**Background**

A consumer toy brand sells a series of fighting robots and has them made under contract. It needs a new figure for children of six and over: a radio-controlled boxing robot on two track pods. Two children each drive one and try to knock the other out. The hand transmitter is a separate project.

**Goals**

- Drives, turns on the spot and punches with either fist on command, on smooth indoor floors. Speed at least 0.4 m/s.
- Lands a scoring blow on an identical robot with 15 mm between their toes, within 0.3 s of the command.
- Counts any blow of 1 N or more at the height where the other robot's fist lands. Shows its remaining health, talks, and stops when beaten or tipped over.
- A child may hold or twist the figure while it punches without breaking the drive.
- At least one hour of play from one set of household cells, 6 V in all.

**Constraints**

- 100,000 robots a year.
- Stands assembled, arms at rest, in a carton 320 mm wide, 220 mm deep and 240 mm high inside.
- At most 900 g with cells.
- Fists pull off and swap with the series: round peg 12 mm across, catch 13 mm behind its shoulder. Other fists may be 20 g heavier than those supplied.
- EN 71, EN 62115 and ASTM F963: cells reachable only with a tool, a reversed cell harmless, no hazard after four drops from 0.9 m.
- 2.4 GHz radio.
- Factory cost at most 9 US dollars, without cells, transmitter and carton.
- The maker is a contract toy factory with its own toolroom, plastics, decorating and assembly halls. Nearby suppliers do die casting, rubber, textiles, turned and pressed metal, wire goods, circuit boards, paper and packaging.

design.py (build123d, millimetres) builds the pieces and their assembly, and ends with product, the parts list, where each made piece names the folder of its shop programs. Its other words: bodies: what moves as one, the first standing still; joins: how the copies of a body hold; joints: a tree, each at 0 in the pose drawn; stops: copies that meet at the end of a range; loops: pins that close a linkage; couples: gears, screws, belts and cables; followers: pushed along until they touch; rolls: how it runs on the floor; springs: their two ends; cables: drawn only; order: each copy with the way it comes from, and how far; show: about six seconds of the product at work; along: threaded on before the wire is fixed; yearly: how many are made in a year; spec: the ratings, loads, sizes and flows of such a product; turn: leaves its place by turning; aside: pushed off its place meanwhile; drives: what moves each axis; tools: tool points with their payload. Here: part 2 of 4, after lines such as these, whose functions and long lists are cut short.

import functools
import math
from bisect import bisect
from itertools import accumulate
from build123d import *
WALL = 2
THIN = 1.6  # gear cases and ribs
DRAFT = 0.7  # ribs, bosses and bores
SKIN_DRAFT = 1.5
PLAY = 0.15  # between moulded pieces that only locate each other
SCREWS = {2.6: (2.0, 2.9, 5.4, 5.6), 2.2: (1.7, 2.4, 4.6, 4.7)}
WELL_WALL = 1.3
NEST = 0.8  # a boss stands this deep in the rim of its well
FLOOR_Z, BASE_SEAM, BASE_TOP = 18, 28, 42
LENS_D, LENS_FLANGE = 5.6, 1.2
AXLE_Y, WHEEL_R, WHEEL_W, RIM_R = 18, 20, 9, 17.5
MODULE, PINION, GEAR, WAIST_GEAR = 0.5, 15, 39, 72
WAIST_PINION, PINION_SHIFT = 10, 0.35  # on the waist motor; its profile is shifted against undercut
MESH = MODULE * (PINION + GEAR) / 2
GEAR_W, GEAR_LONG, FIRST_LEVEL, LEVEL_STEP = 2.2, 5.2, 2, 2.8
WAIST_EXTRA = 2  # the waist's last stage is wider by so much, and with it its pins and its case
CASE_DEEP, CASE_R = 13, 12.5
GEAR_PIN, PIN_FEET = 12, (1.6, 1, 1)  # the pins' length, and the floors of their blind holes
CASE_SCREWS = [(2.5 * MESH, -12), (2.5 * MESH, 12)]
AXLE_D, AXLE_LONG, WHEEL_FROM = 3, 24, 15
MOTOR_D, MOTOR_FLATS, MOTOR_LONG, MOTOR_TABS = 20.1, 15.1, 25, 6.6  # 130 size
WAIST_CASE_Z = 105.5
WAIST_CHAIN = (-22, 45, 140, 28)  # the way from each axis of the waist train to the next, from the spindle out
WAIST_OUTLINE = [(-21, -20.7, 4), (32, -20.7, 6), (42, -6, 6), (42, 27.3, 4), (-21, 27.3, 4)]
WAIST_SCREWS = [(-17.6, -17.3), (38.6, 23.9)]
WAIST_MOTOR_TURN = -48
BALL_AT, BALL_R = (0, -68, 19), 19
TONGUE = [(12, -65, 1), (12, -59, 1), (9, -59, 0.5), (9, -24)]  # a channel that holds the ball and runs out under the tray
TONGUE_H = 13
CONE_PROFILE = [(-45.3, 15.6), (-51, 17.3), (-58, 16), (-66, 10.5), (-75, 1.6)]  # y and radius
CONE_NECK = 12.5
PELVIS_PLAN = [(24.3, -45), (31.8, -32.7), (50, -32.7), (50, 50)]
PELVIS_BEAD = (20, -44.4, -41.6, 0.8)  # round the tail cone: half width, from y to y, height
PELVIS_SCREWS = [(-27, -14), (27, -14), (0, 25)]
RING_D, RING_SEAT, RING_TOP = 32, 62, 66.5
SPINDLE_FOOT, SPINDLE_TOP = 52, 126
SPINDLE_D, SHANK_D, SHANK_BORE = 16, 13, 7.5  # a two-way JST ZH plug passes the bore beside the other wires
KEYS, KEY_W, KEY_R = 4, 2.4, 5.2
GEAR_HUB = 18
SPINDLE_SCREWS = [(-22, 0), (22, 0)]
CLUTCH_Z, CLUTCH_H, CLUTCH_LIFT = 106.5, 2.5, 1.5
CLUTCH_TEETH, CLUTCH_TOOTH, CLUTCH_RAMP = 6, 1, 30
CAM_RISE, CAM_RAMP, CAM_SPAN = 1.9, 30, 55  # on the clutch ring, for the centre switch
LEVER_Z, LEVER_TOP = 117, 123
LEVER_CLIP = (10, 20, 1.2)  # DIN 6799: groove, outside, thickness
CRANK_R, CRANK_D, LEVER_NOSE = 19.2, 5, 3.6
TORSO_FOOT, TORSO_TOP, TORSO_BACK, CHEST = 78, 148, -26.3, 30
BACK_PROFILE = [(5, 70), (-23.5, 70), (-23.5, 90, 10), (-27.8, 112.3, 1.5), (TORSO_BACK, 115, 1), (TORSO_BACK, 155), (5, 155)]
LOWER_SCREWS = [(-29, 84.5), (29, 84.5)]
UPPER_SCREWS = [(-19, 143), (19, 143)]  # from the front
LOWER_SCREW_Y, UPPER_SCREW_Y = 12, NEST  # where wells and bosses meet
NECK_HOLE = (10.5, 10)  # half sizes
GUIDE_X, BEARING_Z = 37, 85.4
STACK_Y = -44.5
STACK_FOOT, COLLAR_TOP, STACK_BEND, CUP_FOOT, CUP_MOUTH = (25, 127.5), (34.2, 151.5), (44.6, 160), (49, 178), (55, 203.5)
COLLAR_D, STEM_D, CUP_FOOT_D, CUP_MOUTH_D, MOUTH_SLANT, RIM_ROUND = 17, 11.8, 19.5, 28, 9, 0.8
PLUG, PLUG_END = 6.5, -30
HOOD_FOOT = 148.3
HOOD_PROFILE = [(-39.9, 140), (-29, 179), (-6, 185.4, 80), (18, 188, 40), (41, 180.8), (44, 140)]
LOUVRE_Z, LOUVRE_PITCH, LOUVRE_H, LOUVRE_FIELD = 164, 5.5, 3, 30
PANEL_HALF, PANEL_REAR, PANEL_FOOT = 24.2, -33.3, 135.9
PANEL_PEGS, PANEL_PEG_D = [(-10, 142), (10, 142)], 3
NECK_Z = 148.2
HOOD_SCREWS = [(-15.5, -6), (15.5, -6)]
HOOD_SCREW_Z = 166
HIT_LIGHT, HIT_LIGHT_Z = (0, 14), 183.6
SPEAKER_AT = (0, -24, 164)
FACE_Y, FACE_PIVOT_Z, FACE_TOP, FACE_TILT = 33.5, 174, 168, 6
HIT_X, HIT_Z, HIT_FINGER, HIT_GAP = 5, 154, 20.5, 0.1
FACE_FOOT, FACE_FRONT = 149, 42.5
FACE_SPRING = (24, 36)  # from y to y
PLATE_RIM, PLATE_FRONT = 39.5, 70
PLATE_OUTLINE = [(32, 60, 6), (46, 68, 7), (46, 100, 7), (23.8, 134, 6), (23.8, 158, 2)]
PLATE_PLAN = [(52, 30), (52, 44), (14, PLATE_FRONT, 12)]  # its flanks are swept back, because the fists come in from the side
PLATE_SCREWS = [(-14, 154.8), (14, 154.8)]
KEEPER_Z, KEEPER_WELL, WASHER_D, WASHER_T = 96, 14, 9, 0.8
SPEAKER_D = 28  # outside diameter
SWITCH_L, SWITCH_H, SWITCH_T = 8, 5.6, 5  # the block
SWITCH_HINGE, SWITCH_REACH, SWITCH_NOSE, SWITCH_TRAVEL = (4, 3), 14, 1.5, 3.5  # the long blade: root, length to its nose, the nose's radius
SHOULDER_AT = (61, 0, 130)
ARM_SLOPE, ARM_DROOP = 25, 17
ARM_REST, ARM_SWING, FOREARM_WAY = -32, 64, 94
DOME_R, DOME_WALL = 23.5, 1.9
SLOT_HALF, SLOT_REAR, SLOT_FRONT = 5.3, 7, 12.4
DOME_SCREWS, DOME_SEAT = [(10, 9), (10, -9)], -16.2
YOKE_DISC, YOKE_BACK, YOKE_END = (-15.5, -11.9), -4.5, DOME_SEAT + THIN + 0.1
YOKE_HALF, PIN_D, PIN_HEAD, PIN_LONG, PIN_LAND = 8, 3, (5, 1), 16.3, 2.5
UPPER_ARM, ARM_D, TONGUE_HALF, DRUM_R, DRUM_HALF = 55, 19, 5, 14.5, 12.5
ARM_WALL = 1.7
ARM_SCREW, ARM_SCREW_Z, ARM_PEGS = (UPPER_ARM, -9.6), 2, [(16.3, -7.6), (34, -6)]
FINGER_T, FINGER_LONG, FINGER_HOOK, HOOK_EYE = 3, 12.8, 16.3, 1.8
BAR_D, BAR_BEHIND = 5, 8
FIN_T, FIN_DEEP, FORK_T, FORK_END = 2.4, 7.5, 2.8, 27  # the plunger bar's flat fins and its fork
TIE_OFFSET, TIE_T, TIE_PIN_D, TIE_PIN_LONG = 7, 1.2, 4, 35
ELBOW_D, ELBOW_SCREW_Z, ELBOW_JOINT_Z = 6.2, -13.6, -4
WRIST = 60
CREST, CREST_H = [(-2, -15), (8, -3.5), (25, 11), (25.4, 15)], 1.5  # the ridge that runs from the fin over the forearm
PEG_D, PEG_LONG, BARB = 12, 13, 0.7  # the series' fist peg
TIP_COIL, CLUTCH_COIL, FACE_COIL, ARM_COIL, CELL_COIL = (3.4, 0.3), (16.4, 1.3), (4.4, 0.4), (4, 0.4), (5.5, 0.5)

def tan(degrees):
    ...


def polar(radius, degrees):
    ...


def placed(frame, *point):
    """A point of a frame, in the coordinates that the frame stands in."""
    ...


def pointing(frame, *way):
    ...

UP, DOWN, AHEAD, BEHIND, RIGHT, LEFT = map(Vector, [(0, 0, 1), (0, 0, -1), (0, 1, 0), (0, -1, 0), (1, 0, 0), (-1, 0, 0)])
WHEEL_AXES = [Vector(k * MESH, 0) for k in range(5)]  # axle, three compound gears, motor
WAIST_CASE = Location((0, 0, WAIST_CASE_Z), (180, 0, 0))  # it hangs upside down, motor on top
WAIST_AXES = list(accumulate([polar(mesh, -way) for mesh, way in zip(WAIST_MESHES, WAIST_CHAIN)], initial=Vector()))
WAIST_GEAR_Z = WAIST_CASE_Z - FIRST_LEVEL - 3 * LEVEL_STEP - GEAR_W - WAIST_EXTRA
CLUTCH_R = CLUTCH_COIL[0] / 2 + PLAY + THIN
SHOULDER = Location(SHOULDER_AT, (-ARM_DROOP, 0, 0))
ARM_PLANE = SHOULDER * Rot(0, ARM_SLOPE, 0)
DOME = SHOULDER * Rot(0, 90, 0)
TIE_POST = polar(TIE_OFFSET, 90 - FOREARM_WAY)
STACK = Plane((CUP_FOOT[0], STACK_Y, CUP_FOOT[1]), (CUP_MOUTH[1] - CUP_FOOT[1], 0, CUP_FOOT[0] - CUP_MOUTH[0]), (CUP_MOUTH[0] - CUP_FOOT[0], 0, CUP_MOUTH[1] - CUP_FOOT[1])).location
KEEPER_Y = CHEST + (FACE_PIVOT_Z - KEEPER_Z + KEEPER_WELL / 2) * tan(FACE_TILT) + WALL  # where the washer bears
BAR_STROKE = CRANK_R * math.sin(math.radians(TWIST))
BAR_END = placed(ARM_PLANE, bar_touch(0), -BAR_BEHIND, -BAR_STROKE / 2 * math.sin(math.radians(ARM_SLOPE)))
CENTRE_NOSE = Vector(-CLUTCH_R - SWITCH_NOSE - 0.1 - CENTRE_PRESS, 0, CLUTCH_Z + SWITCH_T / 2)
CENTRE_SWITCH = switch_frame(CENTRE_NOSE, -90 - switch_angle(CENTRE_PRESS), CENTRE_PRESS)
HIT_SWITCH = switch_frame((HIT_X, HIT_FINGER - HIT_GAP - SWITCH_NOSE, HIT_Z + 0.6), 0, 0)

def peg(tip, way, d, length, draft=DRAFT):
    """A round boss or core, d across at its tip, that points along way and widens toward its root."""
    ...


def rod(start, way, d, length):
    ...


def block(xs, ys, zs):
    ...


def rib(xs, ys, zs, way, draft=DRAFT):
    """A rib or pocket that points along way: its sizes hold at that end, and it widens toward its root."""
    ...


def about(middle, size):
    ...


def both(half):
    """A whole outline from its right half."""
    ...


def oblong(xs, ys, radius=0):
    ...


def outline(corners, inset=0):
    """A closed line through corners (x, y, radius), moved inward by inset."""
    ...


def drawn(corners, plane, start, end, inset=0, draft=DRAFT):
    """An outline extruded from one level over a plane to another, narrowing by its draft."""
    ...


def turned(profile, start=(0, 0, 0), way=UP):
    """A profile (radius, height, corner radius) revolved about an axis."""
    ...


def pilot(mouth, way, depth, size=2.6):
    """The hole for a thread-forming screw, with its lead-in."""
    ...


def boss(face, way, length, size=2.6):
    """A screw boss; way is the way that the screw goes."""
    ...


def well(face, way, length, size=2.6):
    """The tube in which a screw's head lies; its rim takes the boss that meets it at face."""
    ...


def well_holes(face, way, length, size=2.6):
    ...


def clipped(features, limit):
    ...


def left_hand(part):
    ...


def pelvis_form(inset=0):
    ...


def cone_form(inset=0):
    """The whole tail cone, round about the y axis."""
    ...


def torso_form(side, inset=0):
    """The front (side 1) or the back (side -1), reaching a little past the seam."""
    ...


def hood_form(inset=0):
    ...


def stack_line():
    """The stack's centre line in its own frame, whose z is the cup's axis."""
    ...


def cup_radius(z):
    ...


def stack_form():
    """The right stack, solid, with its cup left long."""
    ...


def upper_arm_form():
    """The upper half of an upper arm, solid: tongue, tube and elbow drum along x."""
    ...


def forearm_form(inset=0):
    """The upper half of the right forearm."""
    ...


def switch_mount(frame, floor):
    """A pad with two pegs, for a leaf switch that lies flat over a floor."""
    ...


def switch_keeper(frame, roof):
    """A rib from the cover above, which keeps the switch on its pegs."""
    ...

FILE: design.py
def make_wheel():
    with BuildPart() as wheel:
        r = AXLE_D / 2 - 0.02
        add(turned([(r + 0.3, 0), (RIM_R + 1, 0), (RIM_R + 1, 1), (RIM_R, 1), (RIM_R - 0.1, WHEEL_W), (RIM_R - 1.7, WHEEL_W), (RIM_R - 1.8, 1.8), (3.4, 1.8), (3.3, WHEEL_W), (r, WHEEL_W), (r, 0.3)]))
        with PolarLocations(0, 5):
            add(rib((3, RIM_R - 1), about(0, 1.1), (1, WHEEL_W - 2), UP))
    return wheel.part


def make_tyre():
    """Its bore is 3% under the rim."""
    with BuildPart() as tyre:
        add(turned([(RIM_R - 0.45, 1), (WHEEL_R, 1), (WHEEL_R, WHEEL_W, 0.6), (RIM_R - 0.55, WHEEL_W)]))
        with PolarLocations(WHEEL_R, 24, 7.5):
            Box(1, 1.2, 3 * WHEEL_W, mode=Mode.SUBTRACT)
    return tyre.part


def make_axle():
    # Knurled where gear and wheel are pressed on; the knurls are not drawn
    with BuildPart() as axle:
        Cylinder(AXLE_D / 2, AXLE_LONG, align=(Align.CENTER, Align.CENTER, Align.MIN))
        chamfer(axle.edges().filter_by(GeomType.CIRCLE), 0.3)
    return axle.part


# Gears and their cases. In a case z runs from the motor's face to the lid.


def teeth(count, shift=0):
    """An involute gear with a tooth on +x. A shifted profile has its tips cut back by half the shift."""
    pitch, pressure, backlash = MODULE * count / 2, math.radians(20), 0.05
    base, tip, root = pitch * math.cos(pressure), pitch + MODULE * (1 + shift / 2), pitch - MODULE * (1.25 - shift)
    start, thick = max(base, root), MODULE * (math.pi / 2 + 2 * shift * math.tan(pressure)) - backlash

    def half(radius):
        angle = math.acos(min(base / radius, 1))
        return math.degrees(thick / (2 * pitch) + math.tan(pressure) - pressure - math.tan(angle) + angle)

    flanks = []
    for k in range(count):
        for side, radii in ((-1, (start, (start + tip) / 2, tip)), (1, (tip, (start + tip) / 2, start))):
            flank = [Edge.make_three_point_arc(*(polar(r, k * 360 / count + side * half(r)) for r in radii))]
            if root < start:
                ends = [polar(r, k * 360 / count + side * half(start)) for r in (root, start)]
                flank = [Edge.make_line(*ends), *flank] if side < 0 else [*flank, Edge.make_line(*reversed(ends))]
            flanks.append(flank)
    lands = [Edge.make_line(a[-1] @ 1, b[0] @ 0) for a, b in zip(flanks, flanks[1:] + flanks[:1])]
    return Face(Wire([edge for flank in flanks for edge in flank] + lands))


def gear_level(k):
    return FIRST_LEVEL + k * LEVEL_STEP


def make_pinion(count=PINION, shift=0, hub=4.6):
    with BuildPart() as pinion:
        extrude(teeth(count, shift), LEVEL_STEP - 0.3, UP)
        add(peg((0, 0, 6), UP, hub, 5))
        add(turned([(0, 0), (1.25, 0), (0.98, 0.3), (0.98, 6), (0, 6)]), mode=Mode.SUBTRACT)
    return pinion.part


def make_waist_pinion():
    return make_pinion(WAIST_PINION, PINION_SHIFT, 3.8)


def make_compound_gear(long=GEAR_LONG):
    with BuildPart() as gear:
        extrude(teeth(GEAR), GEAR_W, UP)
        extrude(teeth(PINION), long, UP)
        add(turned([(0, 0), (1.35, 0), (1.07, 0.3), (1.07, long), (0, long)]), mode=Mode.SUBTRACT)
    return gear.part


def make_long_compound_gear():
    return make_compound_gear(GEAR_LONG + WAIST_EXTRA)


def make_axle_gear():
    hub = gear_level(3) - THIN - 0.1
    with BuildPart() as gear:
        extrude(teeth(GEAR), GEAR_W, UP)
        add(peg((0, 0, -hub), DOWN, 5.6, hub + 1))
        r = AXLE_D / 2 - 0.025
        add(turned([(0, -hub), (r, -hub), (r, GEAR_W - 0.3), (r + 0.3, GEAR_W), (0, GEAR_W)]), mode=Mode.SUBTRACT)
    return gear.part


def gear_case(plan, axes, screws, motor_turn, deep=CASE_DEEP):
    """A tub with posts for three gear pins, two screw bosses, and a clip for the motor under its floor."""
    motor = Location(axes[-1], motor_turn)
    r, flat = MOTOR_D / 2 + 0.05, MOTOR_FLATS / 2 + 0.05
    with BuildPart() as case:
        add([drawn(plan, Plane.XY, deep, 0, 0, 0.55), *(boss((x, y, 0), UP, deep, 2.2) for x, y in screws)])
        with BuildPart(mode=Mode.SUBTRACT):
            add(drawn(plan, Plane.XY, deep, THIN, THIN - 0.1, 0.55))
            add([boss((x, y, deep), DOWN, deep, 2.2) for x, y in screws], mode=Mode.SUBTRACT)
        add([peg(axis + UP * (gear_level(k) - 0.1), UP, 4.4, gear_level(k) - 1) for k, axis in enumerate(reversed(axes[1:4]))])
        with Locations(motor):
            for side in (-1, 1):
                add(rib(about(0, 7), (side * flat, side * (flat + 1.3)), (-2.8, 1), DOWN))
                add(drawn([(side * (r + 1.7), 1), (side * (r + 1.3), -MOTOR_LONG - 2.4), (side * (r + 0.2), -MOTOR_LONG - 2.4), (side * (r - 0.65), -MOTOR_LONG - 0.5), (side * (r - 0.9), 1)], Plane.XZ, -3, 3, 0, 0) & rib((-20, 20), about(0, 3.6), (-MOTOR_LONG - 3, 2), DOWN, 0.55))
                add(rib((side * (r - 1.1), side * r), about(0, 4.4), (-MOTOR_LONG - 0.05, THIN + 0.1), DOWN, 0.55), mode=Mode.SUBTRACT)
        add([rod(axis + UP * foot, UP, 2.04, 10) for axis, foot in zip(axes[1:4], PIN_FEET)] + [rod(axes[-1] + DOWN, UP, 6.2, 4)], mode=Mode.SUBTRACT)
        add([pilot((x, y, deep), DOWN, CASE_DEEP - 1.2, 2.2) for x, y in screws], mode=Mode.SUBTRACT)
    return case.part


def gear_lid(plan, axes, screws, bore, extra=0):
    deep = CASE_DEEP + extra
    with BuildPart() as lid:
        add(drawn(plan, Plane.XY, deep, deep + THIN))
        add([rod((x, y, deep), UP, SCREWS[2.2][2] + 0.4, THIN) for x, y in screws])
        add([peg(axis + UP * (gear_level(k) + GEAR_LONG + 0.1), DOWN, 4.4, deep - gear_level(k) - GEAR_LONG + 0.5) for k, axis in enumerate((axes[3], axes[2]))])
        add([rod(axis, UP, 2.06, foot + GEAR_PIN + extra + 0.05) for axis, foot in zip(axes[1:4], PIN_FEET)] + [rod((x, y, 0), UP, SCREWS[2.2][1], 20) for x, y in screws] + [rod(axes[0], UP, bore, 20)], mode=Mode.SUBTRACT)
    return lid.part


def wheel_case_plan():
    return [(-CASE_R, -CASE_R, CASE_R - 0.2), (4 * MESH + CASE_R + 0.3, -CASE_R, 9), (4 * MESH + CASE_R + 0.3, CASE_R, 9), (-CASE_R, CASE_R, CASE_R - 0.2)]


def make_wheel_case():
    with BuildPart() as case:
        add(gear_case(wheel_case_plan(), WHEEL_AXES, CASE_SCREWS, 0))
        add(rod(DOWN, UP, AXLE_D + 0.15, 4), mode=Mode.SUBTRACT)
    return case.part


def make_wheel_case_lid():
    return gear_lid(wheel_case_plan(), WHEEL_AXES, CASE_SCREWS, AXLE_D + 0.15)


def upside_down(points):
    return [(x, -y, *rest) for x, y, *rest in points]


def make_waist_case():
    with BuildPart() as case:
        add(gear_case(upside_down(WAIST_OUTLINE), WAIST_AXES, upside_down(WAIST_SCREWS), -WAIST_MOTOR_TURN, CASE_DEEP + WAIST_EXTRA))
        add([WAIST_CASE.inverse() * part for part in switch_mount(CENTRE_SWITCH, WAIST_CASE_Z)])
        add(rod(DOWN, UP, GEAR_HUB + 0.35, 4), mode=Mode.SUBTRACT)
    return case.part


def make_waist_case_lid():
    return gear_lid(upside_down(WAIST_OUTLINE), WAIST_AXES, upside_down(WAIST_SCREWS), SPINDLE_D - 0.5, WAIST_EXTRA)


# Pelvis, tail and waist


def make_pelvis():
    limit, (half, rear, front, high) = pelvis_form(WALL / 2), PELVIS_BEAD
    bead = pelvis_form(-high) & drawn(oblong((-half, half), (rear, front), 1), Plane.XY, BASE_TOP + 6, BASE_TOP + 20, 0, 2)
    with BuildPart() as pelvis:
        add([pelvis_form(), bead])
        add(pelvis_form(WALL), mode=Mode.SUBTRACT)
        seats = [(x, y, BASE_TOP) for x, y in PELVIS_SCREWS] + [(x, y, SPINDLE_FOOT) for x, y in SPINDLE_SCREWS]
        add(clipped([peg((0, 0, RING_SEAT - WALL), DOWN, RING_D + 4, 8), *(boss(seat, UP, 25) for seat in seats)], limit))
        # Ribbed sleeve for the spindle
        ribs = [rib(about(0, a), about(0, b), (SPINDLE_FOOT + 0.5, RING_TOP), DOWN) for a, b in ((2 * SPINDLE_SCREWS[1][0] - 4, 1.3), (1.3, RING_D + 2))]
        add([peg((0, 0, SPINDLE_FOOT), DOWN, SPINDLE_D + 2 * THIN + 0.2, 9), *clipped(ribs, limit)])
        add([pilot(seat, UP, depth) for seat, depth in zip(seats, (14, 14, 15.5, 8.5, 8.5))], mode=Mode.SUBTRACT)
        add([peg((0, 0, RING_SEAT), DOWN, RING_D + 0.2, 6), peg((0, 0, RING_SEAT + 0.5), UP, SPINDLE_D - 0.05, 12, 0.55)], mode=Mode.SUBTRACT)
        add(rod((0, PELVIS_PLAN[0][1] - 1, BASE_TOP), AHEAD, 2 * (CONE_NECK + PLAY), 4.2), mode=Mode.SUBTRACT)
    return pelvis.part


def make_tail_cone():
    """A ribbed half cone on z = 0; its neck and flange lie under the pelvis."""
    front = CONE_PROFILE[0][0]
    with BuildPart() as cone:
        add(cone_form())
        with BuildPart() as ribs:
            for middle, skew in ((0, 0), (-9.6, 1.2), (9.6, -1.2)):
                add(drawn([(middle - 3.2 + skew, -63.5 + abs(skew), 1), (middle + 3.2 + skew, -63.5 + abs(skew), 1), (middle + 2, front - 1.5, 1), (middle - 2, front - 1.5, 1)], Plane.XY, 4, 22, 0, 1))
            add(cone_form(-1.1), mode=Mode.INTERSECT)
        add(turned([(0, -1), (CONE_NECK, -1), (CONE_NECK, 2.75), (CONE_NECK + 1.4, 2.95), (CONE_NECK + 1.4, 4.2), (0, 5.4)], (0, front, 0), AHEAD))
        add(cone_form(WALL) & rib((-20, 20), (-80, front - 1.9), (-20, 20), UP, 1), mode=Mode.SUBTRACT)
        add(rod((0, front - 4, 0), AHEAD, 2 * (CONE_NECK - THIN), 12), mode=Mode.SUBTRACT)
        split(bisect_by=Plane.XY)
    return cone.part


def make_ball_half():
    """Half of the tail skid, on z = 0, with the pocket for the tray's tongue toward +y."""
    (wide, rear, _), (_, front, _), (narrow, _, _), _ = TONGUE
    head, high = (rear - BALL_AT[1] - PLAY, front - BALL_AT[1] + PLAY), about(0, TONGUE_H + 2 * PLAY)
    with BuildPart() as half:
        Sphere(BALL_R, rotation=(90, 0, 0))
        Sphere(BALL_R - 1.8, rotation=(90, 0, 0), mode=Mode.SUBTRACT)
        split(bisect_by=Plane.XY)
        walls = [rib(about(side * (TONGUE_H + THIN + 2 * PLAY) / 2, THIN), (head[0] - THIN, BALL_R), (0, BALL_R), DOWN, 0.55) for side in (-1, 1)]
        walls += [rib(about(0, TONGUE_H + THIN), ys, (0, BALL_R), DOWN, 0.55) for ys in ((head[0] - THIN + 0.1, head[0]), (head[1], head[1] + THIN))]
        add(clipped(walls + [peg((x, -10, 0), DOWN, 4, 15) for x in (-12, 12)], Solid.make_sphere(BALL_R - 0.9, Plane.XZ)))
        add([rib(high, head, (-1, wide + PLAY), UP), rib(high, (head[0] + 1, BALL_R + 1), (-1, narrow + PLAY), UP)], mode=Mode.SUBTRACT)
        add(rod((12, -10, -2), UP, 2, 3))
        add(rod((-12, -10, -1), UP, 2.1, 4), mode=Mode.SUBTRACT)
    return half.part


def make_waist_ring():
    """The thrust ring that the torso turns on, cored from below."""
    r, bore, high = RING_D / 2, SPINDLE_D / 2 + 0.1, RING_TOP - RING_SEAT
    with BuildPart() as ring:
        add(turned([(bore, 0), (bore + THIN, 0), (bore + THIN + 0.1, high - WALL), (r - THIN - 0.1, high - WALL), (r - THIN, 0), (r, 0), (r - 0.08, high, 0.5), (bore + 0.08, high)]))
        with Locations((0, -r, high)):
            Box(1.2, 5, 1.2, mode=Mode.SUBTRACT)
    return ring.part


def shank(play=0, keys=KEYS):
    """The spindle's shank with its keyways; with play, the bore that fits it, draft for draft."""
    low, high = WAIST_GEAR_Z - play, SPINDLE_TOP + play
    with BuildPart() as part:
        add(peg((0, 0, high), UP, SHANK_D + 2 * play - 2 * (high - WAIST_GEAR_Z) * tan(0.55), high - low, 0.55))
        for k in range(keys):
            add(Rot(0, 0, (k + 0.5) * 360 / keys) * rib((KEY_R + 0.2 + play, SHANK_D), about(0, KEY_W - 2 * play), (CLUTCH_Z - 0.5, high + 1), DOWN, 0.55), mode=Mode.SUBTRACT)
    return part.part


def clip_slides():
    """The two halves of the groove for the chest lever's clip."""
    groove, _, thick = LEVER_CLIP
    return [block((-9, 9), ys, (LEVER_TOP, LEVER_TOP + thick + 0.05)) - rod((0, 0, LEVER_Z), UP, groove, 10) for ys in ((-60, 0), (0, 60))]


def make_spindle(groove=True):
    r, bore = SPINDLE_D / 2, SHANK_BORE / 2
    with BuildPart() as spindle:
        add([turned([(0, SPINDLE_FOOT - WALL), (r + 2, SPINDLE_FOOT - WALL), (r + 2, SPINDLE_FOOT), (r, SPINDLE_FOOT), (r - 0.38, WAIST_GEAR_Z), (0, WAIST_GEAR_Z)]), shank()])
        chamfer(spindle.faces().sort_by(Axis.Z)[-1].edges().filter_by(GeomType.CIRCLE), 0.3)
        add(turned([(0, SPINDLE_FOOT - WALL), (5.5, SPINDLE_FOOT - WALL), (5.1, WAIST_GEAR_Z - 4), (bore + 0.35, WAIST_GEAR_Z - 1), (bore, SPINDLE_TOP - 0.4), (bore + 0.4, SPINDLE_TOP), (0, SPINDLE_TOP)]), mode=Mode.SUBTRACT)
        with BuildSketch(Plane.XY.offset(SPINDLE_FOOT - WALL)):
            add(Face(outline(both([(6, -12, 10), (SPINDLE_SCREWS[1][0] + 5, -4, 4), (SPINDLE_SCREWS[1][0] + 5, 4, 4), (6, 12, 10)]))))
            Circle(r, mode=Mode.SUBTRACT)
            with Locations(*SPINDLE_SCREWS):
                Circle(SCREWS[2.6][1] / 2, mode=Mode.SUBTRACT)
        extrude(amount=WALL)
        if groove:
            add(clip_slides(), mode=Mode.SUBTRACT)
    return spindle.part


def clutch_teeth(grow):
    """The ring's shallow teeth, or grown a little their notches in the gear's hub."""
    foot = CLUTCH_Z - CLUTCH_TOOTH - grow
    vee = both([(0.3, foot), (0.3 + (CLUTCH_Z + 0.2 - foot) / tan(CLUTCH_RAMP), CLUTCH_Z + 0.2)])
    tooth = drawn(vee, Plane.XZ, SHANK_D / 2 + 0.2 - 40 * grow, GEAR_HUB / 2 - 0.2 + 40 * grow, 0, 0)
    return [Rot(0, 0, k * 360 / CLUTCH_TEETH) * tooth for k in range(CLUTCH_TEETH)]


def make_waist_gear():
    """It is free on the spindle and held only by the clutch, so it has teeth all round; the waist's train walks round it."""
    wide, rim = GEAR_W + WAIST_EXTRA, MODULE * WAIST_GEAR / 2 - 2.4
    with BuildPart() as gear:
        with Locations(Location((0, 0, WAIST_GEAR_Z), WAIST_CHAIN[0])):
            add(Solid.extrude(teeth(WAIST_GEAR), UP * wide))
        add(peg((0, 0, WAIST_GEAR_Z + GEAR_W), DOWN, 2 * rim, wide), mode=Mode.SUBTRACT)
        add(peg((0, 0, CLUTCH_Z), UP, GEAR_HUB, CLUTCH_Z - WAIST_GEAR_Z, 0.55))
        add([shank(0.08, keys=0), *clutch_teeth(0.03)], mode=Mode.SUBTRACT)
    return gear.part


def make_clutch_ring():
    """A cup for the spring, keyed to the spindle. Over 0.25 N m its greased teeth ride right out of the gear's notches and ratchet.
    Its cam holds the centre switch shut while the torso is turned to the left, and the ramp marks the middle."""
    foot, rim = CLUTCH_Z + 0.02, LEVER_Z - CLUTCH_LIFT
    touch, ramp = CENTRE_NOSE + polar(SWITCH_NOSE + 0.02, -CAM_RAMP), polar(1, -90 - CAM_RAMP)
    cam = [Vector(), touch - ramp * 4, touch + ramp * 6, polar(2 * CLUTCH_R, 180 + CAM_SPAN)]
    with BuildPart() as ring:
        add([peg((0, 0, rim), UP, 2 * CLUTCH_R - 0.2, rim - foot), *clutch_teeth(0)])
        add(drawn([(p.X, p.Y) for p in cam], Plane.XY, foot, foot + SWITCH_T - 1, 0, 0) & peg((0, 0, foot + SWITCH_T), UP, 2 * (CLUTCH_R + CAM_RISE), SWITCH_T))
        add([peg((0, 0, CLUTCH_Z + CLUTCH_H), DOWN, CLUTCH_COIL[0] + 0.2, 10, 0.55), shank(0.1)], mode=Mode.SUBTRACT)
    return ring.part


def make_chest_lever():
    """Keyed to the spindle under a clip, it stands still while the torso turns."""
    top = BAR_END.Z + 3
    with BuildPart() as lever:
        add(peg((0, 0, LEVER_TOP), UP, GEAR_HUB - 0.6, LEVER_TOP - LEVER_Z))
        add([drawn(both([(7.8, 2), (LEVER_NOSE - 0.2, CRANK_R)]), Plane.XY, LEVER_Z, LEVER_Z + 2.8), rod((0, CRANK_R, LEVER_Z), UP, 2 * LEVER_NOSE, 2.8)])
        add(rib(about(0, 2), (7.5, CRANK_R), (LEVER_Z + 1, LEVER_TOP - 0.5), UP))
        add(turned([(0, LEVER_Z + 1), (CRANK_D / 2 + 0.16, LEVER_Z + 1), (CRANK_D / 2 - 0.04, top, 0.5), (0, top)], (0, CRANK_R, 0)))
        add([shank(0.04), peg((0, CRANK_R, top - 2), UP, 2, top - LEVER_Z, 0.55)], mode=Mode.SUBTRACT)
    return lever.part


def make_plunger_bar():
    """A rod along x with a ball at each end, and a fork that the crank pin runs in.
    It cannot roll: its flat fins run in the back's guides, and the fork's prongs between two rails in the chest."""
    reach, slot = FORK_END - BAR_END.Y, CRANK_D / 2 + 0.1
    with BuildPart() as bar:
        with BuildSketch():
            SlotCenterToCenter(2 * BAR_END.X, BAR_D)
            split(bisect_by=Plane.XZ)
        revolve(axis=Axis.X)
        with BuildSketch(Plane.XY.offset(-FORK_T / 2)):
            add(Face(outline(both([(14, 0), (14, 4, 2), (6.5, 15, 6), (6.2, reach, 1)]))))
            add(Face(outline(both([(slot, 18, slot - 0.1), (slot, reach - 2.5), (slot + 1.4, reach + 0.5)]))), mode=Mode.SUBTRACT)
        extrude(amount=FORK_T)
        add([rib(about(hand * GUIDE_X, 2 * BAR_STROKE + 3), about(0, FIN_T), (-FIN_DEEP, 0), DOWN, 0.55) for hand in (-1, 1)])
    return bar.part


# Torso


def waist_case_room(way):
    ys = [y for _, y, _ in WAIST_OUTLINE]
    return rib((-20, 45), (min(ys) - PLAY, max(ys) + PLAY), (WAIST_CASE_Z - CASE_DEEP - WAIST_EXTRA - THIN - 0.05, WAIST_CASE_Z + 0.05), way)


def torso_shell(side):
    """What the back (side -1) and the front (side 1) share: the hollow half with its openings, shoulder grooves, gearbox ribs and upper bearing."""
    out, limit, axis = AHEAD * side, torso_form(side, WALL / 2), (0, 0, SHOULDER_AT[2])
    with BuildPart() as shell:
        add(torso_form(side))
        add(torso_form(side, WALL), mode=Mode.SUBTRACT)
        split(bisect_by=Plane((0, 0, 0), z_dir=out))
        add([rod((0, 0, RING_TOP - 1), UP, SPINDLE_D, 5), rib(about(0, 2 * NECK_HOLE[0]), (-side, side * NECK_HOLE[1]), (TORSO_TOP - 3.5, TORSO_TOP + 1), out)], mode=Mode.SUBTRACT)
        walls = [(YOKE_DISC[0] - 0.3 - THIN, YOKE_DISC[0] - 0.3), (YOKE_DISC[1] + 0.3, YOKE_DISC[1] + 0.3 + THIN)]
        for hand in (-1, 1):
            ribs = [rib([hand * (SHOULDER_AT[0] + x) for x in xs], (0, side * 32), (SHOULDER_AT[2] - 27, SHOULDER_AT[2] + 29), -out, 0.55) for xs in walls]
            add([part - rod(axis, RIGHT * hand, 2 * (DOME_R - 2), 70) for part in clipped(ribs, limit)])
        for x, reach in ((4, 14), (21, 14)) if side < 0 else ((12, 19),):
            shelf = rib(about(x, 1.3), (side * reach, side * 45), (TORSO_FOOT, WAIST_CASE_Z + 5), -out)
            add([part - waist_case_room(out) for part in clipped([shelf], limit)])
        bearing = rib(about(0, 29), (0, side * 32), about(BEARING_Z, 1.4), -out, 0.55)
        add([part - rod((0, 0, BEARING_Z - 2), UP, SPINDLE_D - 0.45, 4) for part in clipped([bearing], limit)])
    return shell.part


def stack_socket(hand, grow):
    """The hollow in the hump in which a stack's collar lies."""
    (x0, z0), (x1, z1) = STACK_FOOT, COLLAR_TOP
    frame = Plane((hand * x0, 0, z0), (hand * (x1 - x0), 0, z1 - z0), BEHIND)
    r = COLLAR_D / 2 + 0.3 + grow
    return drawn(oblong((-r, 26), (-r, r), r - 0.4), frame, 46, -STACK_Y - COLLAR_D / 2 - PLAY - grow, 0, 1)


def plug(play, start, end):
    """The right stack's square plug, or with play its socket."""
    frame = Plane(placed(STACK, stack_line()[0]), pointing(STACK, 1, 0, 0), AHEAD)
    size = PLUG / 2 + play + (end - start) * tan(DRAFT)
    return drawn(oblong((-size, size), (-size, size), 1), frame, start - STACK_Y, end - STACK_Y)

def make_torso_back():
    limit = torso_form(-1, WALL / 2)
    fin_y, fin_z = BAR_END.Y - FIN_T / 2 - 0.12, BAR_END.Z - FIN_DEEP - 0.1
    with BuildPart() as back:
        add(torso_shell(-1))
        for hand in (-1, 1):
            hands = (lambda part: part) if hand > 0 else left_hand
            add(clipped([stack_socket(hand, WALL)], limit))
            tube = drawn(oblong((-5.2, 5.2), (-5.2, 5.2), 2.5), Plane(placed(STACK, stack_line()[0]), pointing(STACK, 1, 0, 0), AHEAD), COLLAR_D / 2 + 1, PLUG_END + WALL - STACK_Y)
            add([hands(tube), *clipped([rib((hand * 20.5, hand * 27), (-40, PLUG_END + WALL - 0.3), (STACK_FOOT[1] + 3.8, PANEL_FOOT), AHEAD)], limit)])

            # Guide for the plunger bar's fin, under the arms' spring, and a stop behind each end of the yoke's flat edge
            guide = rib(about(hand * GUIDE_X, 1.6), (-45, fin_y + FIN_T + 0.6), (fin_z - 4, fin_z + 2.8), AHEAD, 0.55)
            add([part - rib(about(hand * GUIDE_X, 6), (fin_y, 1), (fin_z, fin_z + 6), BEHIND) for part in clipped([guide], limit)])
            stop = placed(SHOULDER, 0, YOKE_BACK - 0.1, -DOME_R + 2.4)
            add(clipped([rib([hand * (SHOULDER_AT[0] + x) for x in (YOKE_DISC[0] - 1, YOKE_DISC[1] + 1)], (-20, stop.Y - 0.8), (stop.Z - 4, stop.Z + 0.3), AHEAD)], limit))
            stop, groove = placed(SHOULDER, 0, YOKE_BACK - 0.1, DOME_R - 2.6), hand * (SHOULDER_AT[0] + sum(YOKE_DISC) / 2)
            add([*clipped([rib(about(groove, 5.6), (-20, 0), (stop.Z, stop.Z + 2), AHEAD)], limit), rib(about(groove, 3.6), (-1, stop.Y), (stop.Z + 0.1, stop.Z + 1.9), AHEAD)])
            add([stack_socket(hand, 0), hands(plug(0.1, STACK_Y, PLUG_END)), rod((hand * STACK_FOOT[0], PLUG_END - 1, STACK_FOOT[1]), AHEAD, SCREWS[2.6][1], 4)], mode=Mode.SUBTRACT)

        wall = BACK_PROFILE[1][0] + WALL / 2
        add([boss((x, UPPER_SCREW_Y, z), BEHIND, UPPER_SCREW_Y - TORSO_BACK - WALL / 2) for x, z in UPPER_SCREWS])
        add([rib(about(x, 3.6), (TORSO_BACK + WALL / 2, -0.5), (z + 1, TORSO_TOP - 1.7), AHEAD) for x, z in UPPER_SCREWS])
        add([well((x, LOWER_SCREW_Y, z), AHEAD, LOWER_SCREW_Y - wall) - waist_case_room(BEHIND) for x, z in LOWER_SCREWS])
        add([rib(about(x, 4.6), (wall, -0.5), (TORSO_FOOT + 1.7, z - 2), AHEAD) for x, z in LOWER_SCREWS])
        add([hole for x, z in LOWER_SCREWS for hole in well_holes((x, LOWER_SCREW_Y, z), AHEAD, 45)] + [pilot((x, UPPER_SCREW_Y, z), BEHIND, 13.5) for x, z in UPPER_SCREWS], mode=Mode.SUBTRACT)
        add([rod((x, TORSO_BACK - 1, z), AHEAD, PANEL_PEG_D + 0.12, WALL + 2) for x, z in PANEL_PEGS], mode=Mode.SUBTRACT)
    return back.part


def make_torso_front():
    limit = torso_form(1, WALL / 2)
    bar_y, bar_z, r = BAR_END.Y, BAR_END.Z, BAR_D / 2 + 0.1
    with BuildPart() as front:
        add(torso_shell(1))
        add(clipped([boss((x, LOWER_SCREW_Y, z), AHEAD, 20) for x, z in LOWER_SCREWS], limit))
        add(clipped([well((x, UPPER_SCREW_Y, z), BEHIND, CHEST - UPPER_SCREW_Y) for x, z in UPPER_SCREWS], limit))
        add(boss((0, KEEPER_Y + 0.05, KEEPER_Z), BEHIND, KEEPER_Y - CHEST + 0.5))
        add(pilot((0, KEEPER_Y + 0.05, KEEPER_Z), BEHIND, 9), mode=Mode.SUBTRACT)
        stop = BAR_STROKE + LEVER_NOSE + 0.07
        add(rib(about(0, 2 * stop + 1), (12.5, CHEST - 1), (LEVER_Z - 2, LEVER_Z - 0.45), BEHIND, 0.55))
        for hand in (-1, 1):  # stops for the chest lever, on a shelf that ties them (the left also keeps the centre switch on its pegs); keepers over the plunger bar
            add([rib((hand * stop, hand * (stop + wide)), (12.5, CHEST - 1), zs, BEHIND, 0.55) for wide, zs in ((2.4, (CLUTCH_Z + SWITCH_T + 0.3, LEVER_Z + 6)), (4.4, about(LEVER_Z + 1.4, 1.4)))])
            keeper = rib(about(hand * GUIDE_X, 1.6), (bar_y - r + 0.2, CHEST - 1), (bar_z - 0.5, TORSO_TOP - WALL - 3), BEHIND, 0.55)
            add(keeper - rib(about(hand * GUIDE_X, 6), (-12, bar_y + r), (bar_z - 4, bar_z + r), AHEAD))
        for side in (-1, 1):  # rails over and under the fork, with a lead-in
            face, mouth = FORK_T / 2 + PLAY, CRANK_R + CRANK_D / 2 + 0.6
            rail = [(CHEST - 1, face - 0.04), (mouth + 1.2, face + 0.02), (mouth, face + 0.7), (mouth, face + 1.5), (CHEST - 1, face + 1.7)]
            add(drawn([(y, bar_z + side * z) for y, z in rail], Plane.YZ, -20, 20, 0, 0) & rib(about(0, 2 * BAR_STROKE + 13), (mouth - 1, CHEST), about(bar_z, 10), BEHIND))
        add([hole for x, z in UPPER_SCREWS for hole in well_holes((x, UPPER_SCREW_Y, z), BEHIND, 45)] + [pilot((x, LOWER_SCREW_Y, z), AHEAD, 13.5) for x, z in LOWER_SCREWS], mode=Mode.SUBTRACT)
    return front.part


def mouth_plane(below=0):
    return Plane((0, 0, math.dist(CUP_FOOT, CUP_MOUTH) - below), x_dir=RIGHT, z_dir=(0, -tan(MOUTH_SLANT), 1))


def stack_core(grow=0):
    """The hollow of the cup, which runs on down the stem."""
    _, _, bend, _, mouth = stack_line()
    top = mouth.Z + 6
    return turned([(0, bend.Z + 3), (2 + grow, bend.Z + 3, 1), (2.6 + grow, 1.2), (cup_radius(2) - 2.3 + grow, 2.2, 1), (cup_radius(top) - 2.3 + grow, top), (0, top)])


@functools.cache
def make_stack(mouth=True):
    foot, collar, bend, _, _ = stack_line()
    way = (collar - foot).normalized()
    with BuildPart() as stack:
        add(stack_form())
        # Coring from the hidden side
        along = Plane(foot, way, AHEAD)
        add([drawn(oblong((-6.4, 21.5), (-6.4, 6.4), 5.5), along, COLLAR_D / 2 + 1, -3, 0, 1), drawn(oblong((0, (bend - collar).length + 0.5), (-1.7, 1.7), 1.5), Plane(collar - way * 1.5, bend - collar + way * 1.5, AHEAD), STEM_D / 2 + 3.5, -2.5)], mode=Mode.SUBTRACT)
        add(STACK.inverse() * plug(0, STACK_Y - 4, PLUG_END))
        add(pilot((foot.X, PLUG_END - STACK_Y, foot.Z), BEHIND, 20), mode=Mode.SUBTRACT)
        with BuildPart(mode=Mode.SUBTRACT):  # panel line on the cup
            add(drawn([(-5.6, 23), (-4.6, 10.5), (-9.6, 6.6), (-9.3, 6), (-3.9, 10.2), (-4.9, 23)], Plane.XZ, 1, 20, 0, 0))
            add(turned([(0, 0), (cup_radius(0) - 0.3, 0), (cup_radius(30) - 0.3, 30), (0, 30)]), mode=Mode.SUBTRACT)
        if mouth:
            add(stack_core(), mode=Mode.SUBTRACT)
            split(bisect_by=mouth_plane(), keep=Keep.BOTTOM)
            fillet(stack.faces().filter_by(GeomType.PLANE).sort_by(Axis.Z)[-1].edges(), RIM_ROUND)
    return stack.part


# Head


def louvres():
    """The slide that sinks five louvres into the hood, each with a slit for the speaker."""
    bars = []
    for k in range(-2, 3):
        z, r = LOUVRE_Z + k * LOUVRE_PITCH, LOUVRE_FIELD / 2
        low, high = [math.sqrt(r * r - (k * LOUVRE_PITCH + edge) ** 2) for edge in (-LOUVRE_H / 2, LOUVRE_H / 2)]
        face = drawn([(-low, z - LOUVRE_H / 2, 0.4), (low, z - LOUVRE_H / 2, 0.4), (high, z + LOUVRE_H / 2, 0.4), (-high, z + LOUVRE_H / 2, 0.4)], Plane.XZ, 70, 25, 0, 0)
        slit = block(about(0, 2 * min(low, high) - 1.5), (-70, HOOD_PROFILE[1][0] - (HOOD_PROFILE[1][1] - z) * 0.28 + 3), (z + LOUVRE_H / 2 - 1.2, z + LOUVRE_H / 2 - 0.2))
        bars.append((face - hood_form(WALL / 2)) + slit)
    return Compound(bars)


def make_hood(grille=True):
    limit = hood_form(WALL / 2)
    with BuildPart() as hood:
        add(hood_form())
        add(hood_form(WALL), mode=Mode.SUBTRACT)
        split(bisect_by=Plane.XY.offset(HOOD_FOOT))
        edge = FACE_Y - (FACE_PIVOT_Z - HOOD_FOOT) * tan(FACE_TILT) - 0.05
        add(drawn([(edge - 0.05, HOOD_FOOT - 1), (edge + 1.6, FACE_TOP + 0.05), (50, FACE_TOP + 0.05), (50, HOOD_FOOT - 1)], Plane.YZ, -40, 40, 0, 0), mode=Mode.SUBTRACT)
        corner = rib((-20, 20), (FACE_Y - 9, FACE_Y + 1.58), (FACE_PIVOT_Z - 3, FACE_PIVOT_Z + 1.6), UP)
        keepers = [rib((side * 12, side * 13.3), (FACE_Y - 2, FACE_Y + 12), (FACE_PIVOT_Z - 1.5, 190), DOWN) - corner for side in (-1, 1)]
        seat = peg((*HIT_LIGHT, HIT_LIGHT_Z + LENS_FLANGE), DOWN, LENS_D + 3.6, 4)
        add(clipped([*keepers, seat, switch_keeper(HIT_SWITCH, 190), *(boss((x, y, HOOD_SCREW_Z), UP, 25) for x, y in HOOD_SCREWS)], limit))
        add([rod((*HIT_LIGHT, HIT_LIGHT_Z), UP, LENS_D + 0.1, 8), *(pilot((x, y, HOOD_SCREW_Z), UP, 16) for x, y in HOOD_SCREWS)], mode=Mode.SUBTRACT)
        add([peg((hand * (COLLAR_TOP[0] - 1.2), STACK_Y, HOOD_FOOT - 1), DOWN, COLLAR_D + 0.7, 12) for hand in (-1, 1)], mode=Mode.SUBTRACT)  # room for the stacks' collars
        if grille:
            add(louvres(), mode=Mode.SUBTRACT)
    return hood.part


def make_neck_panel():
    """It fills the gap between hump and hood."""
    plan = oblong((-PANEL_HALF, PANEL_HALF), (PANEL_FOOT, TORSO_TOP + 0.1), 0.8)
    with BuildPart() as panel:
        add(drawn(plan, Plane.XZ, -TORSO_BACK, -PANEL_REAR))
        add(drawn(plan, Plane.XZ, -TORSO_BACK - 1, -PANEL_REAR - THIN, THIN), mode=Mode.SUBTRACT)
        add([peg((x, TORSO_BACK + WALL + 0.6, z), AHEAD, PANEL_PEG_D, TORSO_BACK + WALL - PANEL_REAR, 0.55) for x, z in PANEL_PEGS])
    return panel.part


def make_neck():
    """The head's floor, with feet that hook under the torso's top."""
    floor, (hole_x, hole_y) = NECK_Z + THIN, NECK_HOLE
    under = TORSO_TOP - WALL - 0.25
    with BuildPart() as neck:
        add(drawn(both([(27, -34.2, 2), (27.4, -10, 30), (20.4, 30, 2)]), Plane.XY, NECK_Z, floor))
        for side in (-1, 1):
            add(rib(about(0, 2 * hole_x - 0.4), (side * (hole_y - 1.7), side * (hole_y + 3)), (under - 1.5, NECK_Z), DOWN))
            add(rib(about(0, 2 * hole_x + 0.6), (side * (hole_y - PLAY), side * (hole_y + 3.5)), (under, floor + 1), DOWN), mode=Mode.SUBTRACT)

            # Grooved post for the speaker, upright for the face
            x, y, z = SPEAKER_AT
            add(rib((side * (SPEAKER_D / 2 - 1.6), side * (SPEAKER_D / 2 + 1.8)), (y - 1.5, y + 2.8), (floor - 0.5, z + 4), UP))
            add(rib((side * (SPEAKER_D / 2 - 3), side * (SPEAKER_D / 2 + 0.05)), (y - 0.02, y + 1.12), (floor, z + 5), DOWN, 0.55), mode=Mode.SUBTRACT)
            upright = drawn([(24, floor - 0.5), (29, floor - 0.5), (29, NECK_Z), (30.5, NECK_Z), (31.6, FACE_TOP + 1.5), (FACE_Y + 2.5, FACE_TOP + 2.2), (FACE_Y + 2.5, FACE_PIVOT_Z - 1.55), (FACE_Y - 1.55, FACE_PIVOT_Z - 1.55, 1.4), (FACE_Y - 1.7, FACE_PIVOT_Z + 2), (FACE_Y - 4.5, FACE_PIVOT_Z + 2)], Plane.YZ, side * 5, side * 15, 0, 0)
            add(upright & rib((side * 9.5, side * 11.2), (20, 45), (NECK_Z - 1, FACE_PIVOT_Z + 3), UP, 0.55))
        add([well((x, y, HOOD_SCREW_Z), UP, HOOD_SCREW_Z - NECK_Z - 0.5) for x, y in HOOD_SCREWS] + switch_mount(HIT_SWITCH, floor))
        add(rib(about(-HIT_X - 0.6, 8.8), (FACE_SPRING[0] - THIN, FACE_SPRING[0] + 4.5), (floor - 0.5, HIT_Z + 2.6), UP))
        add(rib(about(-HIT_X, 4.7), (FACE_SPRING[0], FACE_SPRING[0] + 6), (HIT_Z - 2.3, HIT_Z + 4), DOWN), mode=Mode.SUBTRACT)
        add([rod((0, 0, NECK_Z - 1), UP, 11, 4), *(hole for x, y in HOOD_SCREWS for hole in well_holes((x, y, HOOD_SCREW_Z), UP, 17))], mode=Mode.SUBTRACT)
    return neck.part


def make_face_mask():
    # The visor, hung on two trunnions; a finger behind it presses the hit switch
    plan = both([(21.4, FACE_FOOT, 2), (21.6, 156, 10), (18.6, FACE_TOP, 1.5)])
    side = [(FACE_Y - 5, 140), (FACE_FRONT, 140), (FACE_FRONT, 158), (FACE_FRONT - 2.5, 175), (FACE_Y - 5, 175)]
    inner = FACE_FRONT - 1.2

    def mask(inset):
        return drawn(plan, Plane.XZ, -FACE_Y + inset / 2, -FACE_Y - 14, inset, 0.6) & drawn(side, Plane.YZ, -30, 30, inset, 0)

    with BuildPart() as face:
        add(mask(0))
        add(mask(1.7), mode=Mode.SUBTRACT)
        with BuildPart(mode=Mode.SUBTRACT):  # eyes
            for hand in (-1, 1):
                add(drawn([(hand * 2.5, 159, 0.5), (hand * 14, 160, 1), (hand * 16, 165, 0.8), (hand * 2.5, 162.5, 0.5)], Plane.XZ, -FACE_Y - 15, -FACE_Y - 5))
            add(mask(0.6), mode=Mode.SUBTRACT)
        add([block((-9.2, 9.2), about(FACE_Y, 2.8), (FACE_TOP - 1, FACE_PIVOT_Z + 1)), rod((-14, FACE_Y, FACE_PIVOT_Z), RIGHT, 3, 28)])
        add([peg((HIT_X, HIT_FINGER, HIT_Z), BEHIND, 3.2, inner - HIT_FINGER), peg((-HIT_X, FACE_SPRING[1] - 4, HIT_Z), BEHIND, 2.8, inner + 4 - FACE_SPRING[1])])
        add([rib(about(-HIT_X, a), (FACE_SPRING[1], inner), about(HIT_Z, b), BEHIND) for a, b in ((6, 1.2), (1.2, 4.4))])
        add([boss((x, FACE_Y + 1, z), AHEAD, inner - FACE_Y - 1, 2.2) for x, z in PLATE_SCREWS])
        add([pilot((x, FACE_FRONT, z), BEHIND, 9, 2.2) for x, z in PLATE_SCREWS], mode=Mode.SUBTRACT)
    return face.part


def make_hit_plate():
    # Jaw and breastplate in one: it hangs from the visor, down to where the opponent's fists land. The floor of its well moves between chest and washer
    rim, front = PLATE_RIM, FACE_FRONT + THIN
    side = [(rim - 5, 50), (PLATE_FRONT + 4, 50), (PLATE_FRONT + 4, 101), (front, 136, 12), (front, 165), (rim - 5, 165)]

    def shield(inset):
        return drawn(both(PLATE_OUTLINE), Plane.XZ, -rim + inset / 2, -PLATE_FRONT - 3, inset, SKIN_DRAFT) & drawn(side, Plane.YZ, -60, 60, inset, 0) & drawn(both(PLATE_PLAN), Plane.XY, 50, 165, inset, 0)

    with BuildPart() as plate:
        add(shield(0))
        add([shield(THIN), rib((-22, 22), (rim - 1, FACE_FRONT), (FACE_FOOT - 0.3, 170), AHEAD)], mode=Mode.SUBTRACT)
        with BuildPart(mode=Mode.SUBTRACT):  # teeth and ribs
            add([rib(about(k * 4.5, 2), (front - 2, front + 4), (141 + abs(k), 148), BEHIND) for k in range(-2, 3)])
            add([rib(about(0, width), (PLATE_FRONT - 9, PLATE_FRONT + 3), about(z, 2), BEHIND) for z, width in ((73, 26), (79, 38), (85, 44))])
            add(shield(0.5), mode=Mode.SUBTRACT)
        add(clipped([peg((0, KEEPER_Y - WALL, KEEPER_Z), BEHIND, KEEPER_WELL, 36, SKIN_DRAFT)], shield(THIN / 2) + block((-10, 10), (CHEST, rim + 2), about(KEEPER_Z, 20))))
        add([peg((0, KEEPER_Y, KEEPER_Z), BEHIND, WASHER_D + 2.2, 36, SKIN_DRAFT), rod((0, CHEST, KEEPER_Z), AHEAD, SCREWS[2.6][2] + 1.2, 12)], mode=Mode.SUBTRACT)
        add([rod((x, FACE_FRONT - 1, z), AHEAD, SCREWS[2.2][1], 4) for x, z in PLATE_SCREWS], mode=Mode.SUBTRACT)
    return plate.part


# Arms. The right hand's pieces are drawn; the left are their mirror images.


def in_dome(part):
    """From the arm's plane to the dome's own frame, whose z points out of the shoulder."""
    return DOME.inverse() * ARM_PLANE * part


def dome_slides():
    """The slot's rear with the two screw holes, and the slot's front."""
    rear, front = [rib((start, 30), (end, side * 50), about(0, 2 * SLOT_HALF), AHEAD * -side, 0.55) for start, end, side in ((SLOT_REAR + 0.13, 0, -1), (SLOT_FRONT, 0, 1))]
    holes = [rod((u, DOME_SEAT, n), BEHIND, SCREWS[2.2][3], 35) + rod((u, DOME_SEAT + 2.5, n), BEHIND, SCREWS[2.2][1], 3) for u, n in DOME_SCREWS]
    return in_dome(Compound([rear, *holes])), in_dome(front)


@functools.cache
def make_dome(slot=True):
    with BuildPart() as dome:
        with BuildSketch(Plane.XZ):
            Circle(DOME_R)
            Circle(DOME_R - DOME_WALL, mode=Mode.SUBTRACT)
            Rectangle(DOME_R, DOME_R, align=(Align.MIN, Align.MIN), mode=Mode.INTERSECT)
        revolve(axis=Axis.Z)
        seats = [in_dome(Location((u, DOME_SEAT + THIN, n))).position for u, n in DOME_SCREWS]
        add(clipped([rib(about(seat.X, 6.4), (-DOME_R, seat.Y), (seat.Z - 3.4, DOME_R), DOWN) for seat in seats], Solid.make_sphere(DOME_R - 1)))
        if slot:
            add(dome_slides(), mode=Mode.SUBTRACT)
    return dome.part


def yoke_pin_cores():
    """The pins' holes, and a way past the plate for their heads."""
    return Compound([rod((0, v, -50), UP, PIN_D + 0.04, 60) + rod((0, v, -50), UP, PIN_HEAD[0] + 0.6, 38) for v in (0, TIE_OFFSET)])


@functools.cache
def make_yoke(pin_holes=True):
    """Two cheeks on a D-shaped plate that sits in the barrel's groove; drawn in the arm's plane."""
    shoulder, end = Rot(0, -ARM_SLOPE, 0), YOKE_END
    (u, _), _ = DOME_SCREWS
    with BuildPart() as yoke:
        plate = rib((YOKE_DISC[0] + 0.1, YOKE_DISC[1] - 0.1), (YOKE_BACK, DOME_R + 1), (-30, 30), AHEAD, 0.55) & rod(LEFT * 20, RIGHT, 2 * DOME_R, 20)
        add(shoulder * plate)
        plan = [(-26, YOKE_BACK), (u - 4.5, YOKE_BACK), (u - 2.5, end), (u + 2.5, end), (u + 3.5, -2, 5), (5, TIE_OFFSET + 4, 4), (-26, TIE_OFFSET + 3.4)]
        outside = shoulder * block((YOKE_DISC[0] + 1.2, 40), (-30, 30), (-40, 40))
        for side in (-1, 1):
            add(drawn(plan, Plane.XY, 0, side * 10, 0, 0) & rib((-30, 30), (-16, 12), (side * (SLOT_HALF + 0.15), side * YOKE_HALF), AHEAD, 0.55) & outside)
        add([peg((u, -3, n), AHEAD, SCREWS[2.2][2] - 0.2, -3 - end) for u, n in DOME_SCREWS])
        add([pilot((u, end, n), AHEAD, 10, 2.2) for u, n in DOME_SCREWS], mode=Mode.SUBTRACT)
        if pin_holes:
            add(yoke_pin_cores(), mode=Mode.SUBTRACT)
    return yoke.part


@functools.cache
def upper_arm_shell():
    r, roof = ARM_D / 2 - ARM_WALL, DRUM_HALF - ARM_WALL
    with BuildPart() as shell:
        add(upper_arm_form())
        room = [(6.2, -2.4), (16, -6.2), (DOME_R + 4, -6.2), (DOME_R + 4, 6.7), (14, 6.7), (6.2, 2.4)]
        add([turned([(0, DOME_R + 1.6), (r, DOME_R + 2.4), (r, UPPER_ARM), (0, UPPER_ARM)], way=RIGHT), peg((UPPER_ARM, 0, roof), UP, 2 * (DRUM_R - ARM_WALL - 0.35), roof + 1, 1.8), drawn(room, Plane.XY, -1, TONGUE_HALF - 1.5)], mode=Mode.SUBTRACT)
        add(drawn([(-6, 1.2), (-3.4, 1.2), (-1, 3.4), (1, 3.4), (3.4, 1.2), (8, 0.5), (18, 0.5), (18, 12), (-6, 12)], Plane.XY, -1, TIE_T / 2 + 0.25), mode=Mode.SUBTRACT)  # the tie rod comes out here
        guide = rib(about(38, 1.2), (1, 9), (TIE_T / 2 + 0.25, 9), DOWN)  # keeps the tie rod from buckling
        add([peg((*ARM_PEGS[0], 0), DOWN, 3.8, TONGUE_HALF - 0.8), *clipped([peg((*ARM_PEGS[1], 0), DOWN, 3.8, 9), guide], rod((0, 0, 0), RIGHT, ARM_D - ARM_WALL, UPPER_ARM))])
        add(rod(DOWN, UP, PIN_D + 0.2, TONGUE_HALF + 2), mode=Mode.SUBTRACT)
        with BuildSketch(Plane((UPPER_ARM, 0, roof - 0.5))):
            Circle(ELBOW_D / 2 + 0.3)
            SlotArc(Edge.make_circle(TIE_OFFSET, start_angle=90 - ARM_REST - ARM_SWING - 1, end_angle=91 - ARM_REST), TIE_PIN_D + 0.6)
        extrude(amount=3, mode=Mode.SUBTRACT)
    return shell.part


def make_arm_half_a():
    """The half that the screw's head bears on, with the finger for the plunger bar and the spring's eye."""
    with BuildPart() as half:
        add(upper_arm_shell())
        for way, root in ((UP, -3), (DOWN, -4.3)):
            add(rib(about(0, FINGER_T - 0.12), (-FINGER_LONG, root), (0, way.Z * TONGUE_HALF), way))
        add(drawn(both([(1.2, -11), (1.2, -13.6), (2, -14.8), (2, -FINGER_HOOK - 2, 1.9)]), Plane.XY, -0.8, 0.8, 0, 0))
        add(rod((0, -FINGER_HOOK, -2), UP, HOOK_EYE, 4), mode=Mode.SUBTRACT)
        add(peg((*ARM_SCREW, ARM_SCREW_Z - NEST), DOWN, SCREWS[2.2][3] + 2 * WELL_WALL, DRUM_HALF - ARM_SCREW_Z))
        add(well_holes((*ARM_SCREW, ARM_SCREW_Z), DOWN, DRUM_HALF, 2.2), mode=Mode.SUBTRACT)
        add([rod((x, y, -1.8), UP, 1.6, 2) for x, y in ARM_PEGS])
    return half.part


def make_arm_half_b():
    with BuildPart() as half:
        add(upper_arm_shell())
        mirror(about=Plane.XY, mode=Mode.REPLACE)
        add(boss((*ARM_SCREW, ARM_SCREW_Z), DOWN, DRUM_HALF + ARM_SCREW_Z - 1, 2.2))
        add([pilot((*ARM_SCREW, ARM_SCREW_Z), DOWN, DRUM_HALF + ARM_SCREW_Z - 1.5, 2.2), *(rod((x, y, 1), DOWN, 1.7, 3.4) for x, y in ARM_PEGS)], mode=Mode.SUBTRACT)
    return half.part


def tie_outline():
    """An eye at each end, and between them a bow toward the arm's axis, so that it stays inside the tube."""

    def end(r):
        return [(11.5, -0.6, 6), (6.5, 1.6, 4), (r + 0.2, 1.6, 1), (r / 2 - 0.1, r, 2.5), (-r, r, r - 0.1), (-r, -r, r - 0.1), (r / 2 - 0.1, -r, 2.5), (r + 0.1, -1.7, 1), (6, -1.7, 2), (11, -3.8, 6)]

    return end(PIN_D / 2 + 1.55) + [(UPPER_ARM - x, y, r) for x, y, r in reversed(end(TIE_PIN_D / 2 + 1.55))]


def tie_eyes():
    return [(0, PIN_D + 0.1), (UPPER_ARM, TIE_PIN_D + 0.1)]


def make_tie_rod():
    with BuildPart() as tie:
        add(drawn(tie_outline(), Plane.XY, -TIE_T / 2, TIE_T / 2, 0, 0))
        for x, d in tie_eyes():
            with Locations((x, 0, TIE_T / 2)):
                Hole(d / 2)
    return tie.part


def shoulder_pin_profile():
    (head, high), r, land = PIN_HEAD, PIN_D / 2, (PIN_D + 0.09) / 2
    return [(0, -high), (head / 2 - 0.3, -high), (head / 2, 0.3 - high), (head / 2, 0), (land, 0), (land, PIN_LAND), (r, PIN_LAND + 0.1), (r, PIN_LONG - 0.4), (r - 0.3, PIN_LONG), (0, PIN_LONG)]


def make_shoulder_pin():
    # Only the knurled land under its head is pressed, into the yoke's near cheek; the rest slips through tie rod and far cheek. The knurl is not drawn
    with BuildPart() as pin:
        add(turned(shoulder_pin_profile()))
    return pin.part


def elbow_pocket(top, grow=0, draft=DRAFT):
    """The room for drum and upper arm between the forearm's cheeks, up to a height."""
    folded = 180 + ARM_REST - FOREARM_WAY
    root = polar(ARM_D / 2 + 1.8, folded - 90)
    far = root + polar(45, folded)
    corners = [(root.X, root.Y), (far.X, far.Y), (-40, far.Y), (-40, -45), (4.5, -45), (4.5, -10)]
    return drawn(corners, Plane.XY, -1, top, -0.25 - grow, draft) + peg((0, 0, top), UP, 2 * (DRUM_R + 0.67 + grow - (top + 1) * tan(draft)), top + 1, draft)


@functools.cache
def forearm_shell():
    """What upper and lower half share, drawn as the upper."""
    limit, cheek = forearm_form(WALL / 2), DRUM_HALF + 0.15
    with BuildPart() as shell:
        add(forearm_form())
        add(forearm_form(WALL), mode=Mode.SUBTRACT)
        with BuildPart():  # wall round the elbow's pocket
            add(elbow_pocket(28, THIN - 0.2, -0.55))
            add(elbow_pocket(29, 0.08), mode=Mode.SUBTRACT)
            add(block((2, 60), (-40, 40), (0, 30)), mode=Mode.INTERSECT)
            add(limit, mode=Mode.INTERSECT)
        add(elbow_pocket(DRUM_HALF + 0.25), mode=Mode.SUBTRACT)
        catch = WRIST - PEG_LONG
        posts = [peg((0, 0, cheek), DOWN, ELBOW_D + 3, 10), peg(TIE_POST + UP * (cheek + 0.1), DOWN, TIE_PIN_D + 3.6, 10)]
        add(clipped([rib((catch + 0.2, catch + 1.6), (-30, 30), (0, 30), DOWN, 0.55), *posts], limit))
        add([rod((catch - 2, 0, 0), RIGHT, PEG_D + 0.2, PEG_LONG + 5), peg(TIE_POST + UP * (TIE_PIN_LONG / 2 + PLAY), UP, TIE_PIN_D + 0.04, 6, 0.55)], mode=Mode.SUBTRACT)
    return shell.part


@functools.cache
def forearm_crest():
    """A ridge with slanted flanks, which widens where it runs down into the fin."""
    line = [Vector(point) for point in CREST]
    ways = [(b - a).normalized() for a, b in zip(line, line[1:])]
    sides = [UP.cross(a + b) / (1 + a.dot(b)) for a, b in zip(ways[:1] + ways, ways + ways[-1:])]

    def ring(z, half):
        corners = [p + side * half for p, side in zip(line, sides)] + [p - side * half for p, side in zip(line, sides)][::-1]
        ends = {0: -ways[0], len(line) - 1: ways[-1], len(line): ways[-1], 2 * len(line) - 1: -ways[0]}
        return Wire.make_polygon([p + ends.get(k, Vector()) * (half / 2) + UP * z for k, p in enumerate(corners)])

    with BuildPart() as crest:
        add(Solid.make_loft([ring(DRUM_HALF + 0.25, 4.2), ring(25, 0.3)], ruled=True))
        add(forearm_form(-CREST_H), mode=Mode.INTERSECT)
        add(forearm_form(WALL / 2), mode=Mode.SUBTRACT)
    return crest.part
